Hotels lose staff time to small night deliveries: a toothbrush, a meal, a parcel. We sell service equipment to hotel groups. We want an indoor delivery robot that collects goods at the desk, takes the lift, finds the room and opens only the right compartment. It has two closed compartments with powered doors, a touch screen, and a stop button in reach of passers-by.

It runs on carpet and stone, among children, luggage and spilt drinks. It charges itself at a floor dock. If it dies in a corridor, staff must be able to push it away and free the goods without tools. It must look tidy in a lobby. This is a middle-priced product, so cost matters, but not above looks and reliability.

The maker assembles and tests in house. It has a machine shop and a sheet-metal shop, and suppliers for castings, plastics, extrusions, electronics, rubber, springs, finishing and wiring.

| Need | Target or limit |
|---|---|
| Volume | 3,000 a year |
| Load | 10 kg in each compartment |
| Largest item, each compartment | box 280 × 270 × 230 mm |
| Size, doors shut | 520 wide, 610 long, 1,200 mm high |
| Doors open | 750 mm wide; never over 100 mm ahead of the body |
| Mass, empty | 55 kg |
| Turning on the spot | inside a 700 mm circle |
| Speed | 0.7 m/s or more |
| Ramp, loaded | 6°, also held without power |
| Lift threshold, loaded | 15 mm step, 30 mm gap |
| Running time | 9 h |
| Stop from full speed, by button | 0.4 m |
| View at shin height | 240° |
| Door | opens in 3 s; at most 75 N on a trapped hand; holds a 50 N pull |
| Hand pressing on top | 100 N |

# The design

**What the corridor asks**

I plan on 48 kg empty and 68 kg loaded. On 6° the loaded robot pulls back with 68 × 9.81 × sin 6° = 70 N. A 15 mm threshold is harder, because small wheels must climb it. The turning circle and the open-door limits decide the layout.

**Two cabins, one above the other**

Side by side, two of the largest boxes, upright and with their 270 mm sides across, need 540 mm before any wall, and the limit is 520. So the cabins are stacked, 352 mm apart, above a base that ends at 222 mm. The sloping screen closes the top at 1,087 mm. The body is 468 mm wide, and 552 mm long over its collision strip.

The drive wheels stand at mid-length, with a castor towards each corner. With the drive axle back at the rear castors, 174 mm behind the middle, the nose would lie 451 mm from the turning centre and sweep a circle over 900 mm. From the middle, the rounded plan sweeps about 605 mm.

**Keeping the wheels on the floor**

Six wheels on a rigid base would hang the drivers over any dip. Each drive wheel therefore rides in a carriage on two 12 mm rods, with 15 mm of travel each way. Four soft springs press with 59 N each. With about 60 N of wheel and carriage weight, the drivers carry roughly 300 N, which gives 150 N of grip at a friction of 0.5.

Stiffer springs would grip better but lift the body off its castors. At full bump these give 4 × (59 + 15 × 2.1) = 362 N, against about 410 N of sprung weight. The payload goes to the castors, so grip does not grow with it. That costs us at thresholds.

The wheels are bought 165 mm hub motors. A separate gearmotor would need the 93 mm between tyre and battery cradle, which carriage and rods already use. Rated torque is 6 N m each; the ramp asks 70 × 0.0825 / 2 = 2.9 N m. A 5 N m spring-applied brake in each hub holds the ramp without power. At 556° a second the robot does 0.8 m/s.

The carriages are milled from 6061 aluminium, with both ball-bush bores reamed in one set-up so that they run parallel. The axle is clamped from below, so a wheel drops out with the chassis whole.

**A slot for the lidar, and a frame that hides behind it**

A scanner on the head would miss bags on the floor. I put it in a 28 mm slot between base and cabins, 222 to 250 mm high. Everything above must then stand on something the lidar does not need to see past. Six 16 mm studs carry the frame inside a wedge of about 90° behind it, which leaves some 270° of view.

The lower floor's sides are bent up into rails 55 mm deep. Each stands on two of the studs and carries two posts of 15 × 30 × 3 mm tube. Twelve spacers join the lower roof and the upper floor into one box with 22 mm between them, stiffer than two loose sheets.

The bottom plate is 4 mm steel, because large openings for castors, wheels and battery leave it narrow. The cover plate and decks are 5052 aluminium, 4 and 3 mm thick. They hold about 2.5 dm³ of metal; in steel they would weigh some 13 kg more and break the mass limit. At 3,000 a year, laser cutting and bending suit these plates: no large press tools, and hole patterns stay easy to change.

**Doors that step out and then aside**

A leaf hinged at the jamb has its far corner 267 mm from the hinge. It would swing 117 mm ahead of the body, over the 100 mm limit. Instead each leaf is the coupler of a four-bar linkage: a 113 mm crank, a 59 mm arm, and 158 mm between the pins. It lifts off, turns 42° and lies beside the body. It reaches about 43 mm ahead of the nose on the way, and the open doors span about 670 mm.

The linkage is repeated at the foot of each leaf, so the leaf cannot twist. A 10 mm steel shaft ties the two arms. The arms are goosenecks, so that they reach round the jamb.

A worm gearmotor gives 1 N m. Leaf and lugs weigh about 7 N; even sliding at a friction of 0.3 on the crank's full length they ask only 0.24 N m. The crank turns 85° at 48° a second, or 1.8 s. A tolerance ring between motor hub and crank slips at 2 N m. Near the shut position the free edge moves 104 mm per radian of crank, so a hand there feels 2 / 0.104 = 19 N. The jamb edge moves 46 mm per radian, which gives 43 N.

Each leaf has its own motor and bolt, so either compartment can open alone. A sprung solenoid bolt drops behind the shut crank. A 50 N pull on the free edge makes 5.2 N m, or 87 N on the bolt. The bolt stands 0.8 mm clear of the crank, so the ring slips first, at 2 N m, and the gears never see more than that.

**Skin and spills**

The white shells and the skirt are injection-moulded ABS, 3 mm thick. The volume pays for moulds, and no sheet process gives this double curvature with bosses and lips inside. Lips behind the seams keep neighbouring edges flush.

Each cabin has a moulded liner and a lift-out bin. A foam dam across the doorway keeps spilt liquid at the front of the deck, where most of it runs off over the edge. Below the lower doorway it lands on the slot tray, where a 4 mm rim keeps it from the lidar.

**Power, stopping and a dead robot**

The battery is 48 V, 12 Ah, or 576 Wh. At a mean of 55 W that is 10.5 h.

The stop button sits 1 m up at the back of the head, in reach of passers-by. It cuts the doors' supply at once. The wheels brake at 1.2 m/s², which takes 0.8² / (2 × 1.2) = 0.27 m. A timer removes drive power after 0.8 s and lets the holding brakes fall in, whatever the controllers do.

A key switch behind the rear hatch has its own 24 V standby battery. Turned one way it lifts the wheel brakes; turned the other way it opens the doors.

One trunk climbs the back frame with 24 V, 12 V, CAN and the stop loop, and plugs at each tier. The wheel motors' leads hang in loops for the suspension travel.

**Building and opening it**

The base is built upward: bottom plate, castors, rods, carriages, springs, sensors, cover plate. Battery and wheels go in from below. Posts and decks follow, then the head's arch and top cap, the upper leaves and cabin, the side and nose shells, the back frame, the lower cabin and leaves, and last the head, rear shell and skirt.

For service, the rear shell comes off. With the inner pins of the leaves drawn, the leaves fold aside. Once its screws, the bin and the bin's two rubber feet are out, a liner slides out through its doorway. Taking out the lower liner lays open the computer and the lower door drives, each of which drops out on its own plate.

**Check against the brief**

| Target | Verdict |
|---|---|
| 3,000 a year | Processes chosen for it; not costed, which must be done before release |
| 10 kg each; 280 × 270 × 230 mm box | Box fits with the divider out, but stands on its 14 mm ribs and can rock, so the divider needs a lower seat; full load to be tested |
| Shut size, 520 × 610 × 1,200 mm | Met: 468 × 552 × 1,087 mm |
| Open doors, 750 mm wide, 100 mm ahead | Met: about 670 mm wide, 43 mm ahead |
| 55 kg | Met: 48 kg |
| 700 mm circle | Met: about 605 mm |
| 0.7 m/s | Met: 0.8 m/s |
| 6° ramp, driven and held | Met: 2.9 N m asked, 6 rated, 5 held |
| 30 mm gap | Met when crossed straight: a trailing castor sinks 3 mm |
| 15 mm step, loaded | Missed from rest; rolling to be tested |
| 9 h | 10.5 h by calculation with a new pack; below 86% of its capacity it falls short, so the 55 W must be measured on carpet and the pack sized for its age |
| 0.4 m stop | Met at 0.27 m; missed with a failed wheel driver |
| 240° view | Met: about 270° |
| Door open in 3 s | Met: about 2 s |
| 75 N on a hand; 50 N pull | 19 to 43 N near shut; both to be tested |
| 100 N on top | Arch holds: all on one cap screw, 25 mm from a leg, makes 100 × 25 / (35.4 × 2² / 6) = 106 MPa, against a yield of 193; cap and glass to be tested |
| Floor dock | Contact strips are under the tail; the dock isn't in the model yet and must be drawn, then docking tried |
| Dead robot, no tools | The key frees wheels and doors, behind a hatch held by magnets; a failed door board or bolt still locks the goods in, so the bolts need a hand release |
| Lift and room finding | Aerials, lidar and cameras are drawn; lift link and software to be tested |

The step is the main weakness. With trailing castors and a full load, the front pair carries about 230 N. From rest it needs 1.33 × 230 = 306 N, and we have 150 N of grip. The robot must take thresholds rolling, and back off if it stops against one. Whether it then clears 15 mm is to be tested. To climb from rest it must get larger castors before release, and larger drive wheels with more grip, since these too would need a friction of 0.70. The present base has no room for either and must be redrawn round them; whether it then keeps within 520 × 610 mm is still to be checked.

If a wheel driver fails, the robot rolls up to 0.64 m before the holding brakes fall in. They then pull with 121 N about 0.36 m below the centre of mass, which takes some 124 N off rear castors that carry less than 90 N. The empty body nods onto its buffers. Before release, a circuit apart from the wheel drivers must therefore watch the wheels and have the brakes on within 0.2 s if they don't slow: 0.8 × 0.2 + 0.8² × 68 / (2 × 121) = 0.34 m. Less brake torque would calm the nod but lengthen the stop, so it has to be settled by tipping tests, empty and full. The model still has the smaller castors and drive wheels, and lacks this circuit.

The 3 mm door gaps are unsealed. A spill test must show that the door drives stay dry; if they don't, the gaps get seals. I also accept a suspension without dampers, and a battery that is changed only in the workshop.

design.py (build123d, millimetres) builds the pieces and their assembly, and ends with product, the parts list, where each made piece names the folder of its shop programs. Its other words: bodies: what moves as one, the first standing still; joins: how the copies of a body hold; joints: a tree, each at 0 in the pose drawn; stops: copies that meet at the end of a range; loops: pins that close a linkage; rolls: how it runs on the floor; springs: their two ends; order: each copy with the way it comes from, and how far; show: about six seconds of the product at work; along: threaded on before the wire is fixed; carries: the load of its use; yearly: how many are made in a year; spec: the ratings, loads, sizes and flows of such a product; drives: what moves each axis; tools: tool points with their payload; harnesses: wires and cables with their ends, holds and runs, cut to length. Part 1 of 4:

FILE: design.py
"""Hotel room-service robot: two hub-motor wheels, two cabins, four powered door leaves. The nose points to +y."""

import math
from functools import cache

from build123d import *


# ---------------------------------------------------------------- skin
WALL = 3  # all outer shells
SEAM = 0.6  # between fixed shells
DOOR_GAP = 3
FLUTE = 0.6  # depth of the styling flutes
LAP, LAP_T, RIB_T, RIB_H = 6, 2, 1.8, 7  # lips behind the seams, and ribs inside the shells
DRAFT = math.tan(math.radians(0.6))
FULL_FRONT, FULL_REAR = 3.5, 3.7  # powers of the superellipse that the plan follows
# Sections of the hull: nose y and z, tail y and z, half width, y of the widest line. Above the shoulder they tilt toward the screen.
HULL = [
    (265, 50, -266, 50, 221, 0),
    (269, 100, -270, 100, 225, 0),
    (272, 170, -273, 170, 230, 0),
    (269, 250, -275, 250, 233, 0),
    (256, 430, -272, 430, 234, 0),
    (239, 610, -265, 610, 233, 0),
    (223, 780, -255, 780, 232, 0),
    (214, 850, -249, 850, 231, 0),
    (203, 893, -213, 930, 228, 5),
    (190, 921, -160, 1010, 219, 18),
    (179, 942, -141, 1056, 209, 30),
    (168, 963, -118, 1082, 200, 38),
    (158, 983, -65, 1087, 186, 45),
]
SCREEN_SLOPE = math.degrees(math.atan2(HULL[-1][3] - HULL[-1][1], HULL[-1][0] - HULL[-1][2]))
SCREEN = Location((0, (HULL[-1][0] + HULL[-1][2]) / 2, (HULL[-1][1] + HULL[-1][3]) / 2), (-SCREEN_SLOPE, 0, 0))
SLOT_LOW, SLOT_HIGH, SLOT_END = 222, 250, -58  # lidar slot
BAND_LOW, BAND_HIGH = 578, 602  # black band between the tiers
BAND_SCREWS, BAND_FALL, BAND_SEAL = [(60, 222), (195, 160)], 1, (7, 12, 0.7)  # the seal lies between two insets, and is so thick as squeezed
WAIST = 580  # seam between the lower and the upper side panel
REAR_SEAM, NOSE_SEAM = -210, 120
NOSE_HEEL = [(NOSE_SEAM, 85, 35), (160, 74.8)]  # the nose's seam sweeps forward into the hem
SHOULDER, BROW = 850, 952  # top of the rear shell, top of the upper leaves
SHOULDER_FLUTE = 7  # width of the flute round the foot of the head
# Seams as seen from the side: y, z and corner radius.
JAMB = [(124, SLOT_HIGH), (88, 835, 150), (121, 912, 80)]
EAVE = [(121, 970, 30), (-95, 1071)]
SCOOP_TIP, SCOOP_FOOT = (77, 967, 25), (-10, 855, 70)
SCOOP_RISE = 0.41  # slope of the scoop's upper edge
ARM_END = -105  # where the side panel's arm meets the cap
LIGHT_TIP, LIGHT_EDGE = 28, [(-50, 996, 150), (-180, 1039)]  # lower edge of the light band
HEM = [(300, 94), (190, 94, 60), (140, 62, 30), (-160, 62, 30), (-222, 94, 40), (-300, 94)]  # between the white shells and the skirt
HEAD_FOOT = (330, 922, -212, 873, 213, 60)  # section where the head's wall leaves the shoulder
HEAD_FULL = 4.6
HEAD_TOP = (984, 1029)  # height of its upper edge at y = 0 and at y = -150
SCOOP_BEVEL = 52  # length of the bevel at the front of the scoop
JAMB_FLUTE = [(112, SLOT_HIGH - 5), (76, 835, 150), (113, 920, 60), (113, 965, 22), (-88, 1059), (-90, 1055.5), (109, 962.5, 18), (109, 925, 60), (64, 835, 150), (100, SLOT_HIGH - 5)]
SKIRT = [(270, 33, -271, 33, 223, 0), (273, 100, -274, 100, 228, 0)]
SCALLOP, SCALLOP_Z = [(262, 100), (242, 78, 20), (150, 78), (150, 100)], (77, 95)  # bevel at each corner of the skirt
STRIP_Z, STRIP_END, STRIP_T = (38, 57), 165, 6  # collision strip round the nose
STRIP_HOLE = 8  # in the skirt, for the strip's lead
SKIRT_GROOVES, GROOVE_W = (STRIP_END - 6, REAR_SEAM), 1.5  # they set off the skirt's nose and tail
VENT_X, VENT_Z, VENT_HOLE = 130, (505, 768), 2.8  # chevrons of small holes, on either side behind each compartment
WELLS = [(182, -239, 329), (182, -233, 556)]  # capped screws of the rear shell
WELL_D, WELL_SLANT, WELL_FLOOR, CAP_L = 12, 41, 2.5, 12
HATCH_W, HATCH_H, HATCH_R, HATCH_Z = 90, 97, 28, 360
FINGER_SCOOP = (30, 8, 1.4)  # over the hatch: width, height and depth
HATCH_SEAT, MAGNET_Z, MAGNET, KEEPER = -270, (392, 318), (5, 8), (8, 0.8)
GRILLE_X, GRILLE_Z, GRILLE_D, GRILLE_PITCH, GRILLE_HOLE = 111, 958, 66, 6.6, 3
STOP, STOP_RING, STOP_L = Location((0, -162.7, 999), (68.5, 0, 0)), 54, 37  # seat of the stop button
EYE_Y, EYE_D, EYE_Z, EYE_T, EYE_HOLE = -88, 42, 1084, 2, 18  # window of the ceiling camera
GLASS = (112, 0, -112, 0, 174, 0)  # outline of the screen's black cover glass
GLASS_T, GLASS_SUNK = 1.5, 1
PICTURE, DISPLAY = (257, 144), (278, 168)  # 11.6 inch, 16:9
VISOR = [(94, 963, 10), (76, 926, 20), (-76, 926, 20), (-94, 963, 10)]
VISOR_FRONT, VISOR_BACK = 198, 166
BROW_STEP = [(0, 201), (22, 201, 25), (48, 178, 25), (160, 178, 25), (190, 216), (194, 240)]  # recess round the camera windows
BROW_WALL = (254, 150, -254, 150, 232, 0)
WINDOW_X, CAMERA_Z, WINDOW, WINDOW_Y = 70, 199, (36, 14), 250
CAMERA_X = WINDOW_X - 3.5  # inboard, so that the outer lens looks 60 degrees outward past the window's end
SONAR_X, SONAR_Z, SONAR_PITCH, SONAR_D, SONAR_SLEEVE = 118, 157, 26, 20, 250
SLOT_PORT, PLUG_HOLE = (212, 236), 10  # x and z of the capped port in the lidar slot
# Straight seams, in y and z. The shell that lies outside the lap is on their right.
WAIST_SEAM, BACK_SEAM, CHEEK_SEAM = ((0, WAIST), (1, WAIST)), ((REAR_SEAM, SHOULDER), (REAR_SEAM, 0)), ((NOSE_SEAM, 0), (NOSE_SEAM, 1))
NAPE = ((REAR_SEAM, SHOULDER + 1), (-300, SHOULDER + 2))  # between head and rear shell
SHOULDER_SEAM, NECK_SEAM = (SCOOP_FOOT, NAPE[0]), (SCOOP_TIP, SCOOP_FOOT)
REAR_TONGUES, TONGUE_L = (265, 350, 435, 520, 655, 730), 50  # they take turns with the side panels' lips, so that neither edge can step out
SIDE_RIBS, REAR_RIBS, CAP_PINS = ((130, 330, 415, 500), (650, 730, 810)), (140, 280, 440, 620, 710), (80, 145, 210)

# ---------------------------------------------------------------- chassis
WHEEL_D, WHEEL_W, WHEEL_X = 165, 48, 177
AXLE_Z = WHEEL_D / 2
AXLE_D, AXLE_FLAT, AXLE_L, AXLE_PLAY = 16, 6.5, 76, 0.1
CASTER_X, CASTER_Y = 120, 174
CASTER_D, CASTER_W, CASTER_TREAD, CASTER_H, CASTER_TRAIL = 75, 62, 21.5, 96, 26
CASTER_PLATE, CASTER_HOLES = 60, 46  # standard 60 x 60 castor plate
BOTTOM_Z, BOTTOM_T = 36, 4
BOTTOM_TOP = BOTTOM_Z + BOTTOM_T
COVER_Z, COVER_T, COVER_SIDE, COVER_NOSE = 186, 4, 208, 206
COVER_TOP = COVER_Z + COVER_T
PILLARS = [(180, 104), (180, -104), (58, -251)]
PILLAR_D, PILLAR_H = 16, COVER_Z - BOTTOM_TOP
TAPPED, CORE_DEPTH, BAR_CHAMFER = 16, 20, 0.6  # blind M6 threads
BRIDGE_T, BRIDGE_HALF, BRIDGE_LEG, BRIDGE_IN, BRIDGE_OUT, BRIDGE_FOOT = 3, 146, 40, 97, 221, 26
BRIDGE_SCREWS, BRIDGE_TOP = [(100, 79), (134, 79), (25, 203)], CASTER_H + BRIDGE_T
STRUT_X = CASTER_X + 40  # a strut beside each castor takes its knocks up to the cover plate
SKIRT_SCREWS = [(202, 104), (202, -104), (35, 254), (0, -254)]  # the rear one lies between the tracks of the dock's contacts
SKIRT_HOLE, TRAY_HOLE = 5.3, 5  # wide round their M4 screws, for the shrinkage of these large mouldings
TRAVEL = 15  # of the suspension, each way
ROD_X, ROD_Y, ROD_D = 124, 45, 12
SPIGOT_D, SPIGOT_L, SPIGOT_PLAY, ROD_WASHER = 10, 3.5, 0.02, (18, 6.4, 1.6)  # each rod stands in a reamed hole of both plates
CARRIAGE_Z, CARRIAGE_H, CARRIAGE_W, CARRIAGE_EAR = 61, 58, 40, 14
CARRIAGE_TOP = CARRIAGE_Z + CARRIAGE_H
SLEEVE_D, SLEEVE_L, SLEEVE_SUNK = 19, 28, 0.5  # ball bushes KH 1228
CLAMP, CLAMP_SCREWS, CLAMP_GAP = (38, 48, 8), (22, 30), 1
AXLE_BED, CLAMP_FLOOR = CARRIAGE_TOP - AXLE_Z - AXLE_D / 2, CARRIAGE_TOP - AXLE_Z + AXLE_FLAT - CLAMP_GAP  # from the carriage's top
BUFFER_D, REBOUND_D, BUFFER_H = 18, 26, CARRIAGE_Z - BOTTOM_TOP - TRAVEL
SEAT_D, SEAT_T = 26, 3
SEAT_H = (COVER_Z - CARRIAGE_Z - CARRIAGE_H - BUFFER_H - TRAVEL) / 2
# Soft springs, 2.1 N/mm and 59 N each as fitted: at full bump all four give 360 N, less than the empty body's weight, so the castors stay down
SPRING_D, SPRING_WIRE, SPRING_COILS, SPRING_FREE = 24, 2.2, 11, 89
SPRING_FITTED = COVER_Z - CARRIAGE_Z - CARRIAGE_H - 2 * SEAT_T
BATTERY = (110, 170, 125)  # 13S5P
BOX_T, BOX_PLAY, PAD_T = 2, 2.5, 3
BOX_SCREWS = [(72, 60), (72, -60)]
BATTERY_WAY, LID_T, LID_SCREWS = (166, 186), 2, (90, 218)  # the battery comes out downward
CHARGE_X, CHARGE_Y, CHARGE_STRIP, CHARGE_Z = 29, -230, (50, 20, 3), 25  # under the tail, lower than any screw head
CARRIER_SCREW, CARRIER_T, CHARGE_SLEEVE = (10, 42), 3, (7, 4.3, 15)
CHARGE_POST = CHARGE_Z + CHARGE_STRIP[2] + CHARGE_SLEEVE[2] - BOTTOM_Z
SENSOR_T, SENSOR_Y = 2, 230  # sensor bracket
SENSOR_SCREWS = [(60, 197)]
LIDAR_Y, LIDAR_Z, LIDAR_BASE, LIDAR_HOLES, LIDAR_D, LIDAR_H = 193, 178, 60, 44, 52, 70
LIDAR_WAY = LIDAR_D + 3  # with the nose cover off, the sensor bracket comes out forward
COAMING = (2.5, 4)  # thickness and height of the rim that keeps what is spilt away from the lidar
ANGLE_T, ANGLE_W, ANGLE_IN, ANGLE_DOWN = 2, 20, 28, 24  # angles that tie the low shells to the cover plate
SIDE_ANGLES, NOSE_ANGLE = [(COVER_SIDE + 6, y) for y in (84, -126)], (177, COVER_NOSE + 6)
TRAY_APEX, TRAY_SWEEP, TRAY_LEAN, TRAY_SCREWS = 163, 0.98, 0.025, [(120, 175), (190, 40)]
COMPUTER, COMPUTER_Y, COMPUTER_SCREWS = (130, 100, 42), 5, (146, 60)
SERVICE_WINDOW = [(58, 60, 10), (88, 40, 10), (88, -80, 10)]  # in the deck over the computer
FAN_AT, FAN_SIDE, FAN_HOLES = (-135, -200), 40, 32
RESISTOR, RESISTOR_AT, RESISTOR_FOOT, RESISTOR_HOLES = (50, 15, 16), (145, -200), (29, 2.5), [(s * 19.85, s * 10.7) for s in (1, -1)]  # brake resistor, cooled by the cover plate
GROMMETS = [(97, -20), (-97, -20), (-38, -104), (0, -246), (92, 160)]
GROMMET_HOLE = 25
CAMERA_TIE, HUB_TIE, NOSE_TIES = (60, 140), (92, 22), [(84, -80), (88, 48), (88, 110)]
PCB_T = 1.6
POWER_BOARD, POWER_AT = (170, 110), (0, -175)
DRIVER_BOARD, DRIVER_AT = (70, 112), (141, -110)
DOOR_BOARD, DOOR_BOARD_Z = (110, 70), (470, 725)
HEAD_BOARD, HEAD_BOARD_Y = (110, 70), -20

# ---------------------------------------------------------------- frame and cabins
DECK_T, DECK_GAP = 3, 6
TIER = 352
FLOORS = (SLOT_HIGH, SLOT_HIGH + TIER)  # undersides of the decks
ROOF = 327  # from a floor deck to its roof deck
ROOFS = tuple(z + ROOF for z in FLOORS)
STUDS, STUD_D = [(22, 112), (187, -40), (187, -146)], 16  # carry the frame inside the lidar's blind sector, two under each rail of the lower floor
POST_X, POST_Y, POST, POST_Z = 203, (20, -100), (15, 30, 3), (256, 845)
POST_SCREWS = ((275, 295), (535, 555), (627, 647), (810, 830))  # a pair for each deck
TAB_END = 10  # of a deck's tab, beyond its last screw
LEDGE_PIN = (4, 2.4, POST[0] + DECK_T)
LEDGES = (POST_SCREWS[0][1] + TAB_END + LEDGE_PIN[0] / 2, *(POST_SCREWS[k][0] - TAB_END - LEDGE_PIN[0] / 2 for k in (1, 3)))  # pins on which post and tab rest until they are screwed
SPACERS = [(30, 195), (130, 180), (170, 100), (35, 85), (170, -30), (35, -30)]  # make one stiff box of the lower roof and the upper floor
PANEL_SCREWS = (330, 500)
EAR_W, EAR_T, EAR_THREAD, WAIST_EAR = 20, 2.5, 3, 11  # the upper side panels are screwed on from outside, by ears that their neighbours hide
EARS = [*((WAIST_SEAM, y, POST_X + POST[0], WAIST_EAR) for y in POST_Y), (SHOULDER_SEAM, 55, POST_X, 16), (NECK_SEAM, 88, POST_X, 16)]  # seam, place along it, x of the seat, reach
POST_HOLES, PANEL_HOLES = (5.5, 11), (3.4, 10)  # for the shank, and for head and driver in the other wall
ROOF_TIES, TAIL_TIE, DATA_TIE = [(61, -80), (70, 50)], (9, -115), (79, -70)
BACK_Y, BACK_T = -165, 2
BACK_TABS = ((172, 234), (120, 596), (165, 586), (32, 948))  # x and z of the screws into each deck
TRUNK_TIES, SERVICE_TIE, NECK_TIE, DOOR_TIES = [(-78, 300), (-78, 395), (-9, 600)], (0, 282), (9, 872), [(68, 550), (77, 830)]
DATA_TIES, RELEASE_TIE = [(94, z) for z in (290, 425, 560, 695, 830)], (34, 282)
HAT, HAT_T, HAT_FOOT, HAT_Z = (96, 73, 40), 2, 60, (HATCH_Z - 8, 826)  # for the main switch and the head shell
HAT_SCREW_X, SWITCH_X, SWITCH_DROP, KEY_RISE, KEY_D = 36, 16, 5, 10, 12
STANDBY, STANDBY_Z, STANDBY_SCREWS = (110, 48, 28), 403, 122  # battery that frees the wheels or opens the doors of a dead robot
HEAD_REST = (BACK_TABS[3][0], 936)  # posts that pass a blow on the stop button to the back frame
LINER_FRONT, LINER_BACK, LINER_WALL, LINER_CORNER = 105, -150, 2.5, 45
CABIN_W, CABIN_H, CABIN_LIFT = 390, 300, 12.5  # the cabin's floor lies so far above its deck's underside
LINER_PAD, LINER_PADS = (20, 120, CABIN_LIFT - DECK_T - LINER_WALL), [(155, -65, 0), (0, -95, 90)]  # x, y and turn
DAM = [(105, 100, 4), (105, 86, 4), (130, 86, 4), (130, 20, 8), (156, 20, 8), (193, 53, 8), (218, 53, 4), (218, 90, 20), (215, 112, 2), (221, 112, 2), (225, 88, 20), (225, 42, 3), (192, 42, 3), (192, 8, 3), (94, 8, 12), (94, 88, 4)]  # from jamb to jamb, behind the door arms' sweep
LINER_SCREWS, LINER_PILOT = [(135, 30), (135, 205)], 150  # from the cabin's floor
BIN_HALF, BIN_BACK, BIN_FRONT, BIN_H, BIN_LIP, BIN_WALL = 187, -143, 218, 150, 29, 2.5
CUPS, CUP_D, CUP_DEEP = [(65, 150), (130, 60), (70, -10), (125, -85)], 68, 3
BIN_STEP = 5.5  # its front is raised so far, over the guide links
BIN_FLOOR = BIN_STEP + CUP_DEEP + BIN_WALL
BIN_FOOT, BIN_FOOT_AT, FOOT_STUD = (15, CABIN_LIFT + BIN_STEP - DECK_T), (49, 127), 4  # under the part that overhangs the liner
DIVIDER_T, DIVIDER_H = 3, 278
BROW_TAB, BROW_TAB_Y, BROW_TAB_Z = 132, 163, 964  # tab of the top deck for camera, visor and cap
VISOR_SCREW = (55, 945)
ARCH_HALF, ARCH_Y, ARCH_W, ARCH_Z, ARCH_T, ARCH_TAIL = 150, -55, 40, 1050, 2, -114  # arch that carries the top cap
CAP_SCREWS = [(30, 148, BROW_TAB_Z), (125, ARCH_Y, ARCH_Z)]
SPEAKER_Y, SPEAKER_EARS = -146, 82
LAMP_Y, LAMP_HOLE, LAMP, GLOW = 118, 8, (120, 10, 3), (220, 10, 3)  # LED bars in the cabins and behind the light band

# ---------------------------------------------------------------- door linkage, right side
SHAFT_AT, SHAFT_D, SHAFT_BAR, SHAFT_FLAT, JOURNAL_L = Vector(206, 79), 8, 10, 4.1, 6
ARM_L, ARM_ANGLE, ARM_BOW, ARM_SWEEP, ARM_W, ARM_T = 59, 118, 66, 104, 16, 4
LUG_SPAN, LUG_ANGLE, LUG_T, LUG_SCREWS, LUG_DROPS = 158, 13, 2.5, 56, (18, 48)
LUG_REACH = {"Long lug": 93, "Middle lug": 64, "Short lug": 28}
CRANK_AT, CRANK_W, CRANK_T, CRANK_SWING = Vector(118, 103), 12, 6, 85
ARM_PIN = SHAFT_AT + Vector(ARM_L, 0).rotate(Axis.Z, ARM_ANGLE)
CRANK_PIN = ARM_PIN + Vector(-LUG_SPAN, 0).rotate(Axis.Z, -LUG_ANGLE)
CRANK_L = (CRANK_PIN - CRANK_AT).length
CRANK_ANGLE = math.degrees(math.atan2((CRANK_PIN - CRANK_AT).Y, (CRANK_PIN - CRANK_AT).X))
END_SENSORS = [CRANK_AT + Vector(45, 0).rotate(Axis.Z, CRANK_ANGLE - turn) for turn in (0, CRANK_SWING)]
CRANK_STOP_D = 7.1  # a push on a shut or open leaf goes into a stop and spares the gears
CRANK_STOPS = [CRANK_AT + Vector(out, side * (CRANK_W + CRANK_STOP_D + 0.1) / 2).rotate(Axis.Z, CRANK_ANGLE - turn) for out, turn, side in ((75, 0, 1), (55, CRANK_SWING, -1))]
BOLT_D, BOLT_STROKE, BOLT_CATCH, LOCK, LOCK_NOSE = 6, 4, 3, (16, 18), (12, 6)
BOLT_PLAY = 0.8  # between bolt and shut crank, so that the bolt drops freely behind the cut edge
BOLT_AT = CRANK_AT + Vector(60, -(CRANK_W + BOLT_D) / 2 - BOLT_PLAY).rotate(Axis.Z, CRANK_ANGLE)  # a pull on a shut leaf goes into this bolt
HUB_SEAT, HUB_COLLAR, SLIP_D, SLIP_GRIP = 12, (14.5, 5), 13.5, 0.08  # a tolerance ring between hub and crank slips when a leaf is forced
MOTOR_SHAFT, MOTOR_FLAT, MOTOR_H = 6, 2.5, 21
MOTOR_NECK, MOTOR_CAN, MOTOR_TAIL = 31.5, (24.4, 31), (22, 42)  # from the shaft to the can of the 370 motor; diameter and length of the can, and of its encoder
CAN_RELIEF = (17, 13)  # widths of the slots for the can, in the deck under it and in the deck over it
PIN_D, BUSH_FLANGE, ARM_DROP, END_PLAY, SHAFT_PLAY, SENSOR_GAP = 5, 1, 6.5, 0.5, 1.5, 0.8
ARM_Z = (DECK_T + BUSH_FLANGE, ROOF - ARM_DROP - ARM_T)  # from a floor deck's underside
SHAFT_L = ROOF - BUSH_FLANGE - SHAFT_PLAY - ARM_Z[0]  # between its shoulders
SHAFT_STEPS = (ARM_T, ARM_Z[1] - ARM_Z[0])  # the ends of its flats, on which the arms sit
LUG_Z = (ARM_Z[0] + ARM_T + BUSH_FLANGE, ARM_Z[1] - END_PLAY - BUSH_FLANGE)
TIER_LUGS = (("Long lug", "Middle lug"), ("Middle lug", "Short lug"))
MOTOR_HOLES = [(u, v) for u in (-25, 8) for v in (-9, 9)]
DRIVE_PLATE = [(70, 127, 4), (41, 127, 4), (41, 160, 6), (162, 160, 6), (162, 136, 10), (138, 110, 10)]  # carries all that works a lower leaf
DRIVE_REAR, DRIVE_WINDOW_REAR, DRIVE_PLAY = 72, -20, 0.15  # its window in the lower roof runs on backward, for the motor's can and for a hand at the plug
DRIVE_SPACERS, DRIVE_TIE, DRIVE_PLUG = [(78, 81), (108, 151), (143, 126)], (88, 100), (88, DRIVE_WINDOW_REAR)

# ---------------------------------------------------------------- nets on the plugs, from pin 1 on
TRUNK_PINS = ("+24V", "+12V", "CANH", "STOP_OUT", "GND", "GND", "CANL", "STOP_BACK")
DRIVER_PINS = ("DRIVE", "SWITCHED", "CANH", "GND", "BRAKES", "CANL")
COMPUTER_PINS = ("+12V", "CANH", "GND", "CANL")
SERVICE_PINS = ("TO_SWITCH", "SWITCHED", "CABLE", "GND")
RELEASE_PINS = ("STANDBY", "GND", "FREE", "RESCUE", "OPEN")
PACK_PINS, DUMP_PINS = ("CANH", "CANL"), ("DRIVE", "DUMP")
NOSE_PINS = ("+5V_AUX", "TRIG_R", "ECHO_R", "GND", "+5V_AUX", "TRIG_L", "ECHO_L", "GND", "BUMP", "GND")
PHASE_PINS = ("PHASE_U", "PHASE_V", "PHASE_W")
HALL_PINS = ("+5V", "HALL_U", "HALL_V", "HALL_W", "ENC_A", "ENC_B", "HEAT", "GND", "BRAKES_AUX", "GND")
DOOR_PINS = {h: (f"MOTOR_A_{h}", "GND", f"ENC_A_{h}", f"ENC_B_{h}", "+3V3", f"MOTOR_B_{h}", "+24V_AUX", f"SHUT_{h}", "GND", "+24V_AUX", f"OPEN_{h}", "GND", "+24V_AUX", f"BOLT_{h}") for h in "RL"}
HEAD_PINS = ("SPEAKER_R1", "SPEAKER_R2", "STOP_OUT", "STOP_BACK", "SPEAKER_L1", "SPEAKER_L2")
SCREEN_PINS = ("+12V", "+12V", "GND", "GND", "SOUND_L", "SOUND_R", "TX", "RX")


# ---------------------------------------------------------------- drawing aids
UP, DOWN = (Align.CENTER, Align.CENTER, Align.MIN), (Align.CENTER, Align.CENTER, Align.MAX)
X, Y, Z = Vector(1, 0, 0), Vector(0, 1, 0), Vector(0, 0, 1)
SIDES = (1, -1)


def pairs(points):
    """The points and their mirror images across x = 0."""
    return [(s * p[0], *p[1:]) for p in points for s in SIDES if s > 0 or p[0]]


def whole(half):
    """A symmetric outline from its right half."""
    return [*half, *((-p[0], *p[1:]) for p in reversed(half) if p[0])]


def outline(corners, grow=0.0):
    """A face through corners (u, v) or (u, v, radius), with all sides moved out by grow."""
    spots = [Vector(*c[:2]) for c in corners]
    sense = math.copysign(1, sum(a.cross(b).Z for a, b in zip(spots, spots[1:] + spots[:1])))
    bends = []
    for k, corner in enumerate(corners):
        a, b = (spots[k] - spots[k - 1]).normalized(), (spots[(k + 1) % len(spots)] - spots[k]).normalized()
        turn = math.atan2(a.cross(b).Z, a.dot(b))
        tip = spots[k] + (a + b).normalized().cross(Z) * (sense * grow / math.cos(turn / 2))
        radius = max(corner[2] + grow * sense * math.copysign(1, turn), 0) if len(corner) > 2 else 0
        leg = radius * abs(math.tan(turn / 2))
        bends.append([tip - a * leg, tip + (b - a).normalized() * (radius / math.cos(turn / 2) - radius), tip + b * leg] if leg else [tip])
    edges = []
    for before, bend in zip(bends[-1:] + bends, bends):
        edges += [Edge.make_line(before[-1], bend[0])] if (before[-1] - bend[0]).length > 1e-5 else []
        edges += [Edge.make_three_point_arc(*bend)] if len(bend) > 1 else []
    face = Face(Wire(edges))
    return face if face.normal_at().Z > 0 else -face


def across(corners, x0=-300, x1=300, grow=0.0):
    """The prism along x of an outline in y and z."""
    return Solid.extrude(Plane.YZ.offset(x0) * outline(corners, grow), X * (x1 - x0))


def along(corners, y0, y1, grow=0.0):
    """The prism along y of an outline in x and z."""
    return Solid.extrude(Plane.XZ.offset(-y0) * outline(corners, grow), Y * (y1 - y0))


def even(rows, step):
    """Rows at even steps, on curves that pass through the given ones and never overshoot them."""
    spans = [math.dist(a[:5], b[:5]) ** 0.5 for a, b in zip(rows, rows[1:])]
    rates = [[(v - u) / h for u, v in zip(a, b)] for a, b, h in zip(rows, rows[1:], spans)]
    slopes = [rates[0], *([2 * p * q / (p + q) if p * q > 0 else 0 for p, q in zip(a, b)] for a, b in zip(rates, rates[1:])), rates[-1]]
    out, count = [], round(sum(spans) / step)
    for i in range(count + 1):
        s, k = i * sum(spans) / count, 0
        while k < len(spans) - 1 and s > spans[k]:
            s, k = s - spans[k], k + 1
        t, h = s / spans[k], spans[k]
        out.append([(1 + 2 * t) * (1 - t) ** 2 * a + t * (1 - t) ** 2 * h * p + t * t * (3 - 2 * t) * b + t * t * (t - 1) * h * q for a, b, p, q in zip(rows[k], rows[k + 1], slopes[k], slopes[k + 1])])
    return out


def on_section(row, bearing, powers=(FULL_FRONT, FULL_REAR)):
    """The point of a section at a bearing, in degrees from the nose toward +x."""
    nose, nose_z, tail, tail_z, half, widest = row
    s, c = math.sin(math.radians(bearing)), math.cos(math.radians(bearing))
    power, depth = (powers[0], nose - widest) if c > 0 else (powers[1], widest - tail)
    r = (abs(s) ** power + abs(c) ** power) ** (-1 / power)
    y = widest + depth * r * c
    return Vector(half * r * s, y, tail_z + (nose_z - tail_z) * (y - tail) / (nose - tail))


def ring(points):
    """A smooth closed wire through the points."""
    return Wire([Edge.make_spline(points, periodic=True, parameters=list(range(len(points) + 1)))])


def lofted(rings, wall=0.0):
    """A smooth solid through rings of points, from the bottom up; with wall, the room inside it."""
    wires = []
    for k, row in enumerate(rings):
        below, above, points = rings[max(k - 1, 0)], rings[min(k + 1, len(rings) - 1)], []
        flat = (row[len(row) // 3] - row[0]).cross(row[2 * len(row) // 3] - row[0]).normalized()
        for i, point in enumerate(row):
            inward = (row[(i + 1) % len(row)] - row[i - 1]).cross(above[i] - below[i]).normalized()
            if k in (0, len(rings) - 1):
                inward = (inward - flat * inward.dot(flat)) / (1 - inward.dot(flat) ** 2)
            points.append(point + inward * wall)
        wires.append(ring(points))
    return Solid.make_loft(wires)


@cache
def hull(wall=0.0):
    """The body's outer form, or what is left of it so far under the skin."""
    body = lofted([[on_section(row, 360 * k / 32) for k in range(32)] for row in even(HULL, 5)], wall)
    return body.split(Plane(SCREEN).offset(-wall), Keep.BOTTOM) if wall > 0 else body


@cache
def crown(wall=0.0):
    """The top of the hull in close sections, run on past the screen's plane and trimmed to it."""
    rows = even(HULL, 2)[-14:]
    rows += [[b + (b - a) * k for a, b in zip(*rows[-2:])] for k in range(1, 6)]
    return lofted([[on_section(row, 360 * k / 32) for k in range(32)] for row in rows], wall).split(Plane(SCREEN).offset(-wall), Keep.BOTTOM)


def meets(body, start, way):
    """Where a ray from inside leaves the body."""
    return max((p for p, _ in body.find_intersection_points(Axis(start, way))), key=lambda p: p.dot(Vector(way)))


def scoop_edge(y):
    """A point of the scoop's upper edge."""
    return y, SCOOP_TIP[1] + SCOOP_RISE * (SCOOP_TIP[0] - y)


def jamb_at(z):
    """A point of the straight part of the door jamb."""
    return JAMB[0][0] + (JAMB[1][0] - JAMB[0][0]) * (z - JAMB[0][1]) / (JAMB[1][1] - JAMB[0][1]), z


@cache
def head_rings():
    """The back of the head: it leaves the hull at the shoulder, steps in to its foot, and meets the hull again under the light band. Toward the nose a bevel leads out to the hull."""
    foot = Solid.extrude(Face(ring([on_section(HEAD_FOOT, 7.5 * k, (HEAD_FULL, HEAD_FULL)) - Z * 100 for k in range(48)])), Z * 200)
    foot_slope = (HEAD_FOOT[1] - HEAD_FOOT[3]) / (HEAD_FOOT[0] - HEAD_FOOT[2])

    def rail(body, z, slope, seam, inset):
        """From the nose to the tail, in the plane that is z high at y = 0; seam is the y at which the bevel begins."""
        points = []
        for share in (-1.2, -0.6, -0.2, 0.1, 0.5, 0.9, 1.2, 1.6):
            y, deep = seam - SCOOP_BEVEL * share, min(max(share, 0), 1)
            start = (0, y, z + slope * y)
            points.append(meets(hull(), start, X) * (1 - deep) + (meets(body, start, X) - X * inset) * deep if share > -0.5 else Vector(start))
        points[:2] = [p + X * (points[2].X - 2 + k) for k, p in enumerate(points[:2])]
        for x, bearing in ((110, 102), (110, 115), (110, 129), (110, 144), (110, 161), (105, 180), (70, 180), (35, 180), (0, 180)):
            s, c = math.sin(math.radians(bearing)), math.cos(math.radians(bearing))
            points.append(meets(body, (x, y, z + slope * y), (s, c, slope * c)) - Vector(s, c, slope * c) * inset)
        return points

    rails = [rail(hull(), SHOULDER - 9, 0, -18, 0), rail(hull(), SHOULDER + 6, 0, -8, 0), rail(foot, HEAD_FOOT[3] - foot_slope * HEAD_FOOT[2], foot_slope, 20, 0), rail(hull(), HEAD_TOP[0], (HEAD_TOP[0] - HEAD_TOP[1]) / 150, 78, 1.5)]
    rows = [[a + (b - a) * (k / steps) for a, b in zip(low, high)] for low, high, steps, more in zip(rails, rails[1:], (2, 5, 12), (0, 0, 2)) for k in range(steps + more)]
    rows[1:-1] = [[(a + b * 2 + c) / 4 for a, b, c in zip(*three)] for three in zip(rows, rows[1:], rows[2:])]
    lid = Plane(rows[-1][-1], z_dir=X.cross(rows[-1][0] - rows[-1][-1]))
    rows.append([(b * 2 - a).project_to_plane(lid.offset(12)) for a, b in zip(*rows[-2:])])
    return [[row[0] * 2 - row[1] - X * (row[0] * 2 - row[1]).X, *row, *(p - X * (2 * p.X) for p in row[-2::-1])] for row in rows]


@cache
def head(wall=0.0):
    return lofted(head_rings(), wall)


def panel(region, body=hull):
    """The part of the skin that lies in the region."""
    return (body() & region) - body(WALL)


def section(row, inset=0.0):
    """A level section as a face on z = 0, with its outline moved in."""
    nose, _, tail, _, half, widest = row
    return -Face(ring([on_section((nose - inset, 0, tail + inset, 0, half - inset, widest), 180 + 360 * k / 32) for k in range(32)]))


def plan(z, inset):
    """The hull's outline at a height, moved in, as a face on z = 0."""
    return section((meets(hull(), (1, 0, z), Y).Y, z, min(meets(hull(), (0, 0, z), -Y).Y, HULL[7][2]), z, meets(hull(), (0, 30, z), X).X, 0), inset)


def hem_at(y):
    """A point of the rising part of the hem at the tail."""
    return y, HEM[3][1] + (HEM[4][1] - HEM[3][1]) * (y - HEM[3][0]) / (HEM[4][0] - HEM[3][0])


def aim(at, way, x_dir=None):
    """The place whose z points that way."""
    return Location(Plane(at, x_dir=x_dir, z_dir=way))


def grid(width, length, x=0.0, y=0.0):
    return [(x + a * width / 2, y + b * length / 2) for a in SIDES for b in SIDES]


def board_holes(size, x=0.0, y=0.0):
    """Screw holes of a circuit board: one in each corner, and two more in a long one."""
    return grid(size[0] - 10, size[1] - 10, x, y) + [(x, y + s * (size[1] / 2 - 5)) for s in SIDES if size[0] > 150]


# ---------------------------------------------------------------- features, added to the part that is being built
def cone(at, way, d, length, taper=DRAFT):
    return Solid.make_cone(d / 2, d / 2 + taper * length, length, Plane(at, z_dir=way))


def bores(points, way, d, depth):
    """Round holes from the points, that way."""
    add([Solid.make_cylinder(d / 2, depth, Plane(at, z_dir=way)) for at in points], mode=Mode.SUBTRACT)


def block(low, high, mode=Mode.ADD):
    """A box between two opposite corners."""
    add(Solid.make_box(*(abs(b - a) for a, b in zip(low, high)), Plane(tuple(map(min, low, high)))), mode=mode)


def bosses(seats, way, screw, body=hull):
    """Cored bosses for thread-forming screws, from their seats to the wall of a shell."""
    posts, cores = [], []
    for seat in seats:
        root, normal = max(body(WALL).find_intersection_points(Axis(seat, way)), key=lambda hit: hit[0].dot(way))
        reach = (root - Vector(seat)).length
        posts.append(cone(seat, way, 2 * screw, reach + 12).split(Plane(root, z_dir=normal * normal.dot(way)).offset(WALL / 3), Keep.BOTTOM))
        cores.append(cone(seat, way, 0.8 * screw, reach + 0.3, -DRAFT))
    add(posts)
    add(cores, mode=Mode.SUBTRACT)


def on_seam(seam, at):
    """The plane across a straight seam, so far along it; its own y points behind the neighbouring shell."""
    start, end = (Vector(0, *corner[:2]) for corner in seam)
    return Plane(start + (end - start).normalized() * at, x_dir=X, z_dir=end - start)


def lip(stations, body):
    """A lip behind the neighbouring shell. The stations are planes across the seam, with x toward the skin and y toward the neighbour."""
    profile, cuts = [(1.2, -2.8), (2, -0.6), (-0.5, 0.1), (-0.5, LAP), (-0.5 - LAP_T, LAP - 0.1), (-0.5 - LAP_T, -2.4)], []
    for side in stations:
        heel, root, tip = (side.to_local_coords(meets(body(WALL), side.from_local_coords((0, reach)), side.x_dir)).X for reach in (-LAP / 2, 0, LAP))
        cuts.append([side.from_local_coords((root + (tip - root if reach > 0 else 2 * (root - heel)) * reach / LAP + out, reach)) for out, reach in profile])
    rails = [Edge.make_spline(list(points), parameters=list(range(len(cuts)))) for points in zip(*cuts)]
    return Solid(Shell([*map(Face.make_surface_from_curves, rails, rails[1:] + rails[:1]), *(Face(Wire.make_polygon(cuts[k])) for k in (0, -1))]))


def laps(stretches, body=hull):
    """A side panel's lips, each along a seam from one place to another."""
    add([lip([on_seam(seam, start + (end - start) * k / 5) for k in range(6)], body) for seam, start, end in stretches])


def ribs(middles, way, run, length):
    """Ribs inside a shell that is drawn from its mould that way."""
    blades = []
    for middle in middles:
        roots = [meets(hull(WALL), Vector(middle) + run * (length * k / 8), way) + way for k in range(-4, 5)]
        crest = [root - way * (RIB_H + 1) - run * k for k, root in enumerate(roots, -4)]
        shape = Face(Wire([Edge.make_spline(roots), Edge.make_line(roots[-1], crest[-1]), Edge.make_spline(crest), Edge.make_line(crest[0], roots[0])]))
        wedge = Solid.extrude(Plane(roots[4] - run * length, x_dir=way, z_dir=run) * outline([(s * 50, e * (RIB_T / 2 + s * 50 * DRAFT)) for s, e in ((1, 1), (-1, 1), (-1, -1), (1, -1))]), run * (2 * length))
        blades.append(wedge & Solid.extrude(Pos(run.cross(way) * RIB_T) * shape, way.cross(run) * (2 * RIB_T)))
    add(blades)


def ear(seam, at, seat, reach):
    """A screw lug that leans in from a side panel's seam to the frame."""
    side = on_seam(seam, at)
    wall, half = meets(hull(WALL), side.origin, X).X, EAR_W / 2
    profile = [(wall + 1.5, -SEAM / 2), (wall - 1, -SEAM / 2), (wall - 4, -SEAM / 3), (seat + EAR_T, reach - 6), (seat + EAR_T, reach + 6), (seat, reach + 6), (seat, reach - 7.5), (wall - 5, -2.8), (wall + 1.5, -3)]
    wedge = Solid.make_loft([Wire.make_rect(4 * reach, 2 * (half + DRAFT * (x - seat)), Plane.YZ.offset(x)) for x in (seat - 1, wall + 2)], ruled=True)
    return side * ((Solid.extrude(Pos(0, 0, -EAR_W) * outline(profile), Z * (2 * EAR_W)) & wedge) - Solid.make_cylinder(1.8, EAR_T, Plane((seat, reach, 0), z_dir=X)))


def ear_screws():
    return pairs([tuple(on_seam(seam, at).from_local_coords((seat + EAR_T, reach))) for seam, at, seat, reach in EARS])


def bend(corner, length, leg, other, t, relief=False):
    """Turns a sharp outer corner of sheet into a bend of one thickness inside; the legs run from it in the two ways given."""
    side = Plane(Vector(corner) - leg.cross(other) * (length / 2), x_dir=leg, z_dir=leg.cross(other))
    add(Solid.make_box(2 * t, 2 * t, length, side), mode=Mode.SUBTRACT)
    if relief:
        add([Solid.make_box(3 * t + 40, t, t, Plane(side.from_local_coords((-40, 0, z)), x_dir=leg, z_dir=side.z_dir)) for z in (-t, length)], mode=Mode.SUBTRACT)
    add(Solid.extrude(side * outline([(0, 0, 2 * t), (2 * t, 0), (2 * t, t), (t, t, t), (t, 2 * t), (0, 2 * t)]), side.z_dir * length))


def tab(corner, width, inward, way, height, t):
    """A tab bent out of a plate's edge, between two reliefs; corner is the middle of its outer corner."""
    side = Plane(Vector(corner) - inward.cross(way) * (width / 2), x_dir=inward, z_dir=inward.cross(way))
    add(Solid.make_box(40, t, width, Plane(side.origin - inward * 40, x_dir=inward, z_dir=side.z_dir)), mode=Mode.SUBTRACT)
    add(Solid.make_box(t, height, width, side))
    bend(corner, width, inward, way, t, relief=True)


def tie_bridges(points, plane):
    """Two slots beside each point, for a cable tie."""
    slot = outline([(-1.5, -4, 1.5), (1.5, -4, 1.5), (1.5, 4, 1.5), (-1.5, 4, 1.5)], 0.5)
    add([Solid.extrude(plane.offset(-5) * Pos(u + s * 4.5, v) * slot, plane.z_dir * 10) for u, v in points for s in SIDES], mode=Mode.SUBTRACT)


def turned(profile):
    """Revolves an outline in radius and z."""
    revolve(Plane.XZ * outline(profile), Axis.Z)


# ---------------------------------------------------------------- outer shells
def hatch_outline():
    return [(x, HATCH_Z + z, HATCH_R) for x, z in ((HATCH_W / 2, HATCH_H / 2), (HATCH_W / 2, -HATCH_H / 2), (-HATCH_W / 2, -HATCH_H / 2), (-HATCH_W / 2, HATCH_H / 2))]


def rear_tongue(low, side):
    edge = [(meets(hull(WALL), (0, REAR_SEAM - SEAM / 2, z), X).X, z) for z in (low, low + TONGUE_L)]
    corners = [(side * x, z) for x, z in edge] + [(side * (x - LAP_T + 0.4), z) for x, z in edge[::-1]]
    return Solid.make_loft([(Plane.XZ.offset(-REAR_SEAM - y) * outline(corners, 0.15 - 0.04 * y)).outer_wire() for y in (-3.5, LAP)], ruled=True)


def shoulder_flute(x0, x1):
    return across([scoop_edge(LIGHT_TIP), SCOOP_TIP, SCOOP_FOOT, *NAPE, (-300, scoop_edge(LIGHT_TIP)[1])], x0, x1, SHOULDER_FLUTE) - hull(FLUTE)


def make_rear_shell():
    seat, wells, lintel = BACK_Y - BACK_T, pairs(WELLS), HATCH_Z + HATCH_H / 2
    with BuildPart() as shell:
        add(panel(across([*NAPE, HEM[5], HEM[4], hem_at(REAR_SEAM)], grow=-SEAM / 2)))
        add(shoulder_flute(-300, 300), mode=Mode.SUBTRACT)
        add([cone((x, seat, z), -Y, WELL_D + 2.6, 90) & hull(WALL / 2) for x, _, z in wells])
        add([cone((x, mouth + CAP_L, z), Y, WELL_D - 0.6, seat - WELL_FLOOR - mouth - CAP_L, -DRAFT) for x, mouth, z in wells], mode=Mode.SUBTRACT)
        bores([(x, mouth + CAP_L, z) for x, mouth, z in wells], -Y, WELL_D, 30)
        bores([(x, seat, z) for x, _, z in wells], -Y, 4.5, 4)
        add(along(hatch_outline(), HATCH_SEAT + 2.5, -300, 2.5) & hull(WALL / 2))
        add(along(hatch_outline(), HATCH_SEAT, -300, SEAM / 2), mode=Mode.SUBTRACT)
        add(along(whole([(FINGER_SCOOP[0] / 2, lintel + FINGER_SCOOP[1], 6), (FINGER_SCOOP[0] / 2, lintel - 2)]), -260, -300) - hull(FINGER_SCOOP[2]), mode=Mode.SUBTRACT)
        add(along([(x, HAT_Z[0] + z, 16) for x, z in ((36, 28), (36, -28), (-36, -28), (-36, 28))], -250, -300), mode=Mode.SUBTRACT)  # opening behind the hatch
        add([cone((0, HATCH_SEAT + MAGNET[1], z), -Y, 10, MAGNET[1] - 1) for z in MAGNET_Z])
        bores([(0, HATCH_SEAT, z) for z in MAGNET_Z], Y, MAGNET[0], 10)
        ribs([(1, 0, z) for z in REAR_RIBS], -Y, X, 330)
        add([rear_tongue(low, s) for low in REAR_TONGUES for s in SIDES])
        chevron = [(VENT_X + 14 - 8 * row - 3.2 * abs(k), 4.6 * k) for row in range(3) for k in range(-3, 4)]
        bores([(x, -200, z + rise) for x, rise in pairs(chevron) for z in VENT_Z], -Y, VENT_HOLE, 90)
    return shell.part


def make_hatch():
    with BuildPart() as hatch:
        add(hull() & Solid.make_loft([(Plane.XZ.offset(out - HATCH_SEAT) * outline(hatch_outline(), 2 * DRAFT * (out - WALL))).outer_wire() for out in (0, 10)], ruled=True))
        bores([(0, HATCH_SEAT, z) for z in MAGNET_Z], -Y, KEEPER[0] + 0.2, KEEPER[1])
        add(along([(x, HATCH_Z + HATCH_H / 2 + z, 2) for x, z in ((11, 4), (11, -2.5), (-11, -2.5), (-11, 4))], -260, -300), mode=Mode.SUBTRACT)  # finger notch
    return hatch.part


def make_screw_cap():
    r = WELL_D / 2 + 0.2
    with BuildPart() as cap:
        turned([(0, -CAP_L), (r - 0.4, -CAP_L), (r, 0.5 - CAP_L), (r, 3.3 - CAP_L), (r - 2 * DRAFT * CAP_L, CAP_L), (0, CAP_L)])
        split(bisect_by=Plane(Rot(Y=WELL_SLANT)), keep=Keep.BOTTOM)
        add(cone((0, 0, -CAP_L), Z, WELL_D - 3, 20, -2 * DRAFT).split(Plane(Rot(Y=WELL_SLANT)).offset(-1.5), Keep.BOTTOM), mode=Mode.SUBTRACT)
    return cap.part


def side_panel(corners, heights):
    with BuildPart() as side:
        add(panel(across(corners, 100, 300, -SEAM / 2)))
        add(across(JAMB_FLUTE, 150, 300) - hull(FLUTE), mode=Mode.SUBTRACT)
        ribs([(0, -50, z) for z in heights], X, Y, 256)
    return side.part


def mirrored(piece):
    with BuildPart() as other:
        add(piece)
        mirror(about=Plane.YZ, mode=Mode.REPLACE)
    return other.part


@cache
def make_lower_side_right():
    slot_end = [(SLOT_END, SLOT_LOW, 12), (SLOT_END, SLOT_HIGH, 12)]
    with BuildPart() as side:
        add(side_panel([jamb_at(WAIST), (REAR_SEAM, WAIST), hem_at(REAR_SEAM), HEM[3], HEM[2], *NOSE_HEEL[::-1], (NOSE_SEAM, SLOT_LOW), *slot_end, JAMB[0]], SIDE_RIBS[0]))
        add(across([(SLOT_END + 16, SLOT_LOW), *slot_end, (SLOT_END + 16, SLOT_HIGH)], 150, 300, 4) - hull(FLUTE), mode=Mode.SUBTRACT)
        laps([(BACK_SEAM, 605, 745), (CHEEK_SEAM, 120, 210)])
        bosses([(POST_X + POST[0], y, z) for y in POST_Y for z in PANEL_SCREWS], X, 2.9)
        bosses([(*at, COVER_TOP + ANGLE_T - ANGLE_DOWN) for at in SIDE_ANGLES], X, 3.5)
    return side.part


def make_lower_side_left():
    return mirrored(make_lower_side_right())


@cache
def make_upper_side_right():
    with BuildPart() as side:
        add(side_panel([jamb_at(WAIST), *JAMB[1:], *EAVE, scoop_edge(ARM_END), SCOOP_TIP, *SHOULDER_SEAM, (REAR_SEAM, WAIST)], SIDE_RIBS[1]))
        add(shoulder_flute(100, 300), mode=Mode.SUBTRACT)
        laps([(WAIST_SEAM, -195, -140), (WAIST_SEAM, -60, -20), (WAIST_SEAM, 60, 95), (BACK_SEAM, 12, 60), (BACK_SEAM, 208, 258), ((scoop_edge(ARM_END), SCOOP_TIP), 12, 58)])
        laps([(SHOULDER_SEAM, 95, 180)], head)
        add([ear(*place) for place in EARS])
    return side.part


def make_upper_side_left():
    return mirrored(make_upper_side_right())


def make_head_shell():
    reach = int(GRILLE_D / 2 / GRILLE_PITCH)
    field = [(i * GRILLE_PITCH, k * GRILLE_PITCH * 0.93) for i in range(-reach, reach + 1) for k in range(-reach, reach + 1) if math.hypot(i, k) * GRILLE_PITCH < GRILLE_D / 2 - GRILLE_HOLE]
    lug, half = BACK_Y - BACK_T - HAT[1], HAT_SCREW_X + 10
    with BuildPart() as shell:
        add(panel(across([scoop_edge(LIGHT_TIP), SCOOP_TIP, SCOOP_FOOT, *NAPE, (-300, LIGHT_EDGE[1][1]), *LIGHT_EDGE[::-1]], grow=-SEAM / 2), head))
        add([(cone(at, -Y, GRILLE_D + 1, 60) - cone(at, -Y, GRILLE_D - 1.6, 60, -DRAFT)) & head(WALL / 2) for at in pairs([(GRILLE_X, SPEAKER_Y, GRILLE_Z)])])  # sound ducts
        bosses(pairs([*((GRILLE_X + s * SPEAKER_EARS / 2, SPEAKER_Y, GRILLE_Z) for s in SIDES), (HEAD_REST[0], BACK_Y - BACK_T, HEAD_REST[1])]), -Y, 4.2, head)
        add([lip([Plane((s * x, 0, NAPE[0][1] + SEAM / 2), x_dir=-Y, z_dir=X) for x in range(90, 161, 14)], head) for s in SIDES])  # behind the rear shell
        with Locations(STOP):
            Cone(STOP_RING / 2 + 1, STOP_RING / 2, 2, align=DOWN)
            with Locations((0, 0, -2)):
                Cone(15, 16, 2, align=DOWN)
        bores([(STOP * Pos(0, 0, -2)).position + Y * 20], -Y, 22.6, 40)  # panel hole of a 22 mm button
        add(across([(lug, SHOULDER + 21), (lug, SHOULDER), (lug - 11, SHOULDER), (lug - 11, SHOULDER + 21)], -half, half) & head(WALL / 3))  # lug behind the rear shell
        block((-half, lug, HAT_Z[1] - 9), (half, lug - WALL, SHOULDER))
        add(across([(lug - WALL, SHOULDER - 2), (lug - WALL, NAPE[1][1]), (lug - 15, NAPE[1][1] + 0.3), (lug - 15, SHOULDER - 2)], -half, half), mode=Mode.SUBTRACT)
        bores(pairs([(HAT_SCREW_X, lug, HAT_Z[1])]), -Y, 4.5, WALL)
        add([cone((x + u, SPEAKER_Y - 50, GRILLE_Z + v), Y, GRILLE_HOLE - 0.4, 50) for x in (GRILLE_X, -GRILLE_X) for u, v in field], mode=Mode.SUBTRACT)
    return shell.part

def make_light_band():
    with BuildPart() as band:
        add(panel(across([scoop_edge(LIGHT_TIP), *LIGHT_EDGE, scoop_edge(LIGHT_EDGE[1][0])], grow=SEAM / 2 - 0.05)))
        split(bisect_by=Plane((0, *scoop_edge(0)), z_dir=(0, SCOOP_RISE, 1)).offset(-SEAM / 2), keep=Keep.BOTTOM)
        split(bisect_by=Plane.XZ.offset(12 - LIGHT_TIP), keep=Keep.TOP)
        split(bisect_by=Plane.XZ.offset(-band.part.bounding_box().min.Y - 0.9), keep=Keep.BOTTOM)  # a land for the gate
    return band.part


def make_top_cap():
    with BuildPart() as cap:
        add(panel(across([(250, BROW), (JAMB[2][0], BROW), *EAVE, scoop_edge(ARM_END), scoop_edge(-200), (-200, 1200), (250, 1200)], grow=-SEAM / 2), crown))
        add(along(VISOR, 140, 250, SEAM), mode=Mode.SUBTRACT)
        bosses(pairs(CAP_SCREWS), Z, 4.2, crown)
        rim = [meets(hull(WALL), on_seam(EAVE, at).origin, X) for at in CAP_PINS]
        add([cone(at, Z, 3.6, 30) & crown(WALL / 2) for at in pairs([(at.X - 2.8, at.Y, at.Z - LAP) for at in rim])])  # they back the side panels' arms
        with Locations((0, EYE_Y, EYE_Z)):
            Cylinder(EYE_D / 2 + 2.5, 2 * EYE_T)
        add(cone((0, EYE_Y, EYE_Z - EYE_T), -Z, EYE_D + 2, 8, 0.2), mode=Mode.SUBTRACT)
        bores([(0, EYE_Y, EYE_Z)], Z, EYE_D + 0.4, 10)
        bores([(0, EYE_Y, EYE_Z)], -Z, EYE_HOLE, 10)
        extrude(SCREEN * Pos(0, 0, -GLASS_SUNK) * section(GLASS, -0.6), amount=WALL, dir=Z, mode=Mode.SUBTRACT)
        extrude(SCREEN * Pos(0, 0, -WALL / 2) * outline([(a * DISPLAY[0] / 2, b * DISPLAY[1] / 2, 2) for a, b in ((1, 1), (-1, 1), (-1, -1), (1, -1))], 2), amount=5, dir=Z, both=True, mode=Mode.SUBTRACT)
    return cap.part


def make_eye_window():
    with BuildPart() as window:
        Cylinder(EYE_D / 2, EYE_T, align=UP)
    return window.part


def make_visor():
    wall, depth = 2.5, VISOR_FRONT - VISOR_BACK

    def cup(inset):
        body = Solid.make_loft([(Plane.XZ.offset(-y) * outline(VISOR, -inset - lean)).outer_wire() for y, lean in ((VISOR_BACK, 0), (VISOR_FRONT - inset, 0.03 * depth))], ruled=True)
        return body.fillet(7 - inset, body.faces().sort_by(Axis.Y)[-1].edges())

    with BuildPart() as visor:
        add(cup(0))
        add(cup(wall), mode=Mode.SUBTRACT)
        for x, z in pairs([VISOR_SCREW]):
            add(cone((x, BROW_TAB_Y, z), Y, 8, VISOR_FRONT - 1 - BROW_TAB_Y))
            add(cone((x, BROW_TAB_Y, z), Y, 3.4, VISOR_FRONT - wall - BROW_TAB_Y, -DRAFT), mode=Mode.SUBTRACT)
        bores([(x, VISOR_FRONT, VISOR_SCREW[1]) for x in (-25, 0, 25)], -Y, 9, wall)
    return visor.part


def make_band_seal():
    outer, inner, t = BAND_SEAL
    with BuildPart() as seal:
        extrude(Pos(0, 0, BAND_HIGH - t) * (plan(BAND_HIGH, outer) - plan(BAND_HIGH, inner)), amount=t)
        split(bisect_by=Plane.XZ.offset(-jamb_at(BAND_LOW)[0] - WALL), keep=Keep.BOTTOM)
    return seal.part


def make_middle_band():
    """The sill of the upper doorway: it is sealed to the deck's underside, and its top falls outward."""
    with BuildPart() as band:
        add(hull() & across([(300, BAND_LOW), (jamb_at(BAND_LOW)[0] + SEAM, BAND_LOW), (jamb_at(BAND_LOW)[0] + SEAM, BAND_HIGH), (300, BAND_HIGH)]))
        add(hull(WALL).split(Plane.XY.offset(BAND_HIGH - 2.5), Keep.BOTTOM), mode=Mode.SUBTRACT)
        extrude(Pos(0, 0, BAND_HIGH - 5) * plan(BAND_HIGH, 26), amount=6, mode=Mode.SUBTRACT)
        sill = Solid.make_loft([Pos(0, 0, BAND_HIGH + BAND_FALL * rise) * plan(BAND_HIGH, DECK_GAP * (1 + rise)).outer_wire() for rise in (-1.5, 0.5)], ruled=True)
        add(Solid.make_box(600, 200, 1.5 * BAND_FALL, Plane((-300, 90, BAND_HIGH - 1.25 * BAND_FALL))) - sill, mode=Mode.SUBTRACT)
        add(make_band_seal(), mode=Mode.SUBTRACT)
        add(along(whole([(DOOR_GAP / 2, BAND_HIGH + 1), (DOOR_GAP / 2, BAND_LOW - 1)]), 200, 300) - hull(FLUTE), mode=Mode.SUBTRACT)  # the leaves' gap runs on as a groove
        for x, y in pairs(BAND_SCREWS):
            add(cone((x, y, BAND_HIGH - 11), Z, 8, 10))
            add(cone((x, y, BAND_HIGH), -Z, 3.2, 11), mode=Mode.SUBTRACT)
    return band.part


def lug_place(tier, top, side=1):
    """A lug's own y points to the leaf, and its z into the cabin."""
    middle = (ARM_PIN + CRANK_PIN) / 2
    return Location((side * middle.X, middle.Y, FLOORS[tier] + LUG_Z[top]), (0, 0, -side * LUG_ANGLE)) * Rot(Y=180 * top)


def leaf(tier, corners):
    way = Y.rotate(Axis.Z, -LUG_ANGLE)
    with BuildPart() as door:
        add(panel(across(corners, DOOR_GAP / 2, 300)))
        for s in SIDES:
            seats = [(lug_place(tier, top) * Pos(s * SIDES[top] * LUG_SCREWS / 2, LUG_REACH[lug], drop)).position for top, lug in enumerate(TIER_LUGS[tier]) for drop in LUG_DROPS]
            ribs([(seats[0] + seats[2]) / 2], way, Z, seats[2].Z - seats[0].Z + 20)
            bosses(seats, way, 4.2)
    return door.part


def off_jamb(corners):
    return [(y + DOOR_GAP, *rest) for y, *rest in corners]


@cache
def make_lower_leaf_right():
    return leaf(0, off_jamb([(300, SLOT_HIGH), JAMB[0], jamb_at(BAND_LOW - 2), (300, BAND_LOW - 2)]))


def make_lower_leaf_left():
    return mirrored(make_lower_leaf_right())


@cache
def make_upper_leaf_right():
    with BuildPart() as door:
        add(leaf(1, off_jamb([(300, BAND_HIGH + 2), jamb_at(BAND_HIGH + 2), *JAMB[1:], (JAMB[2][0], BROW - 2), (300, BROW - 2)])))
        add(along(VISOR, 150, 250, 14) - hull(FLUTE), mode=Mode.SUBTRACT)
        add(along(VISOR, 140, 250, DOOR_GAP), mode=Mode.SUBTRACT)
    return door.part


def make_upper_leaf_left():
    return mirrored(make_upper_leaf_right())


def brow_recess(wall):
    """The step in the nose that holds the camera windows; its ledge falls toward the front."""
    return Solid.extrude(Plane.XZ.offset(-180) * Pos(0, 9) * outline(whole(BROW_STEP), wall), (0, 120, -15)) - Solid.extrude(Pos(0, 0, BROW_WALL[1]) * section(BROW_WALL, wall), Z * 120)


def make_nose_cover():
    top = SLOT_LOW - WALL
    with BuildPart() as nose:
        add((hull() & across([*HEM[:2], *NOSE_HEEL[::-1], (NOSE_SEAM, top), (300, top)], grow=-SEAM / 2)) - brow_recess(0))
        add(hull(WALL) - brow_recess(WALL), mode=Mode.SUBTRACT)
        bosses(pairs([(*NOSE_ANGLE, COVER_TOP + ANGLE_T - ANGLE_DOWN)]), Y, 3.5)
        ports = pairs([(SONAR_X + s * SONAR_PITCH / 2, SONAR_SLEEVE, SONAR_Z) for s in SIDES])
        add([cone(at, Y, SONAR_D + 4.2, 25) & hull(WALL / 2) for at in ports])  # sleeves round the transducers keep their sound out of the shell
        add([cone(at, Y, SONAR_D + 1.2, 25) for at in ports], mode=Mode.SUBTRACT)
        tongue = [Plane.XZ.offset(-y) * outline(whole([(LIDAR_WAY / 2, top - 1), (LIDAR_WAY / 2, SLOT_LOW + COAMING[1] + SEAM / 2)]), -SEAM / 2 - DRAFT * (BROW_WALL[0] - y)) for y in (LIDAR_Y + 12, BROW_WALL[0] + SEAM / 2)]
        add(Solid.make_loft([end.outer_wire() for end in tongue], ruled=True) - cone((0, LIDAR_Y, top - 2), Z, LIDAR_WAY, WALL + COAMING[1] + 3))  # closes the lidar's way out of the tray
        hollow = [Plane.XZ.offset(-y) * outline(whole([(LIDAR_WAY / 2, top - 2.5 - WALL), (LIDAR_WAY / 2, SLOT_LOW + COAMING[1])]), DRAFT * (BROW_WALL[0] - y) - WALL - 1) for y in (LIDAR_Y, BROW_WALL[0] - WALL - 0.5)]
        loft(hollow, ruled=True, mode=Mode.SUBTRACT)
        with BuildSketch(Plane.XZ.offset(-300)):
            with Locations(*pairs([(WINDOW_X, CAMERA_Z)])):
                SlotOverall(*WINDOW)
        extrude(amount=70, mode=Mode.SUBTRACT)
    return nose.part


def make_camera_window():
    with BuildPart() as window:
        with BuildSketch():
            SlotOverall(WINDOW[0] - 0.1, WINDOW[1] - 0.1)
        extrude(amount=3)
    return window.part
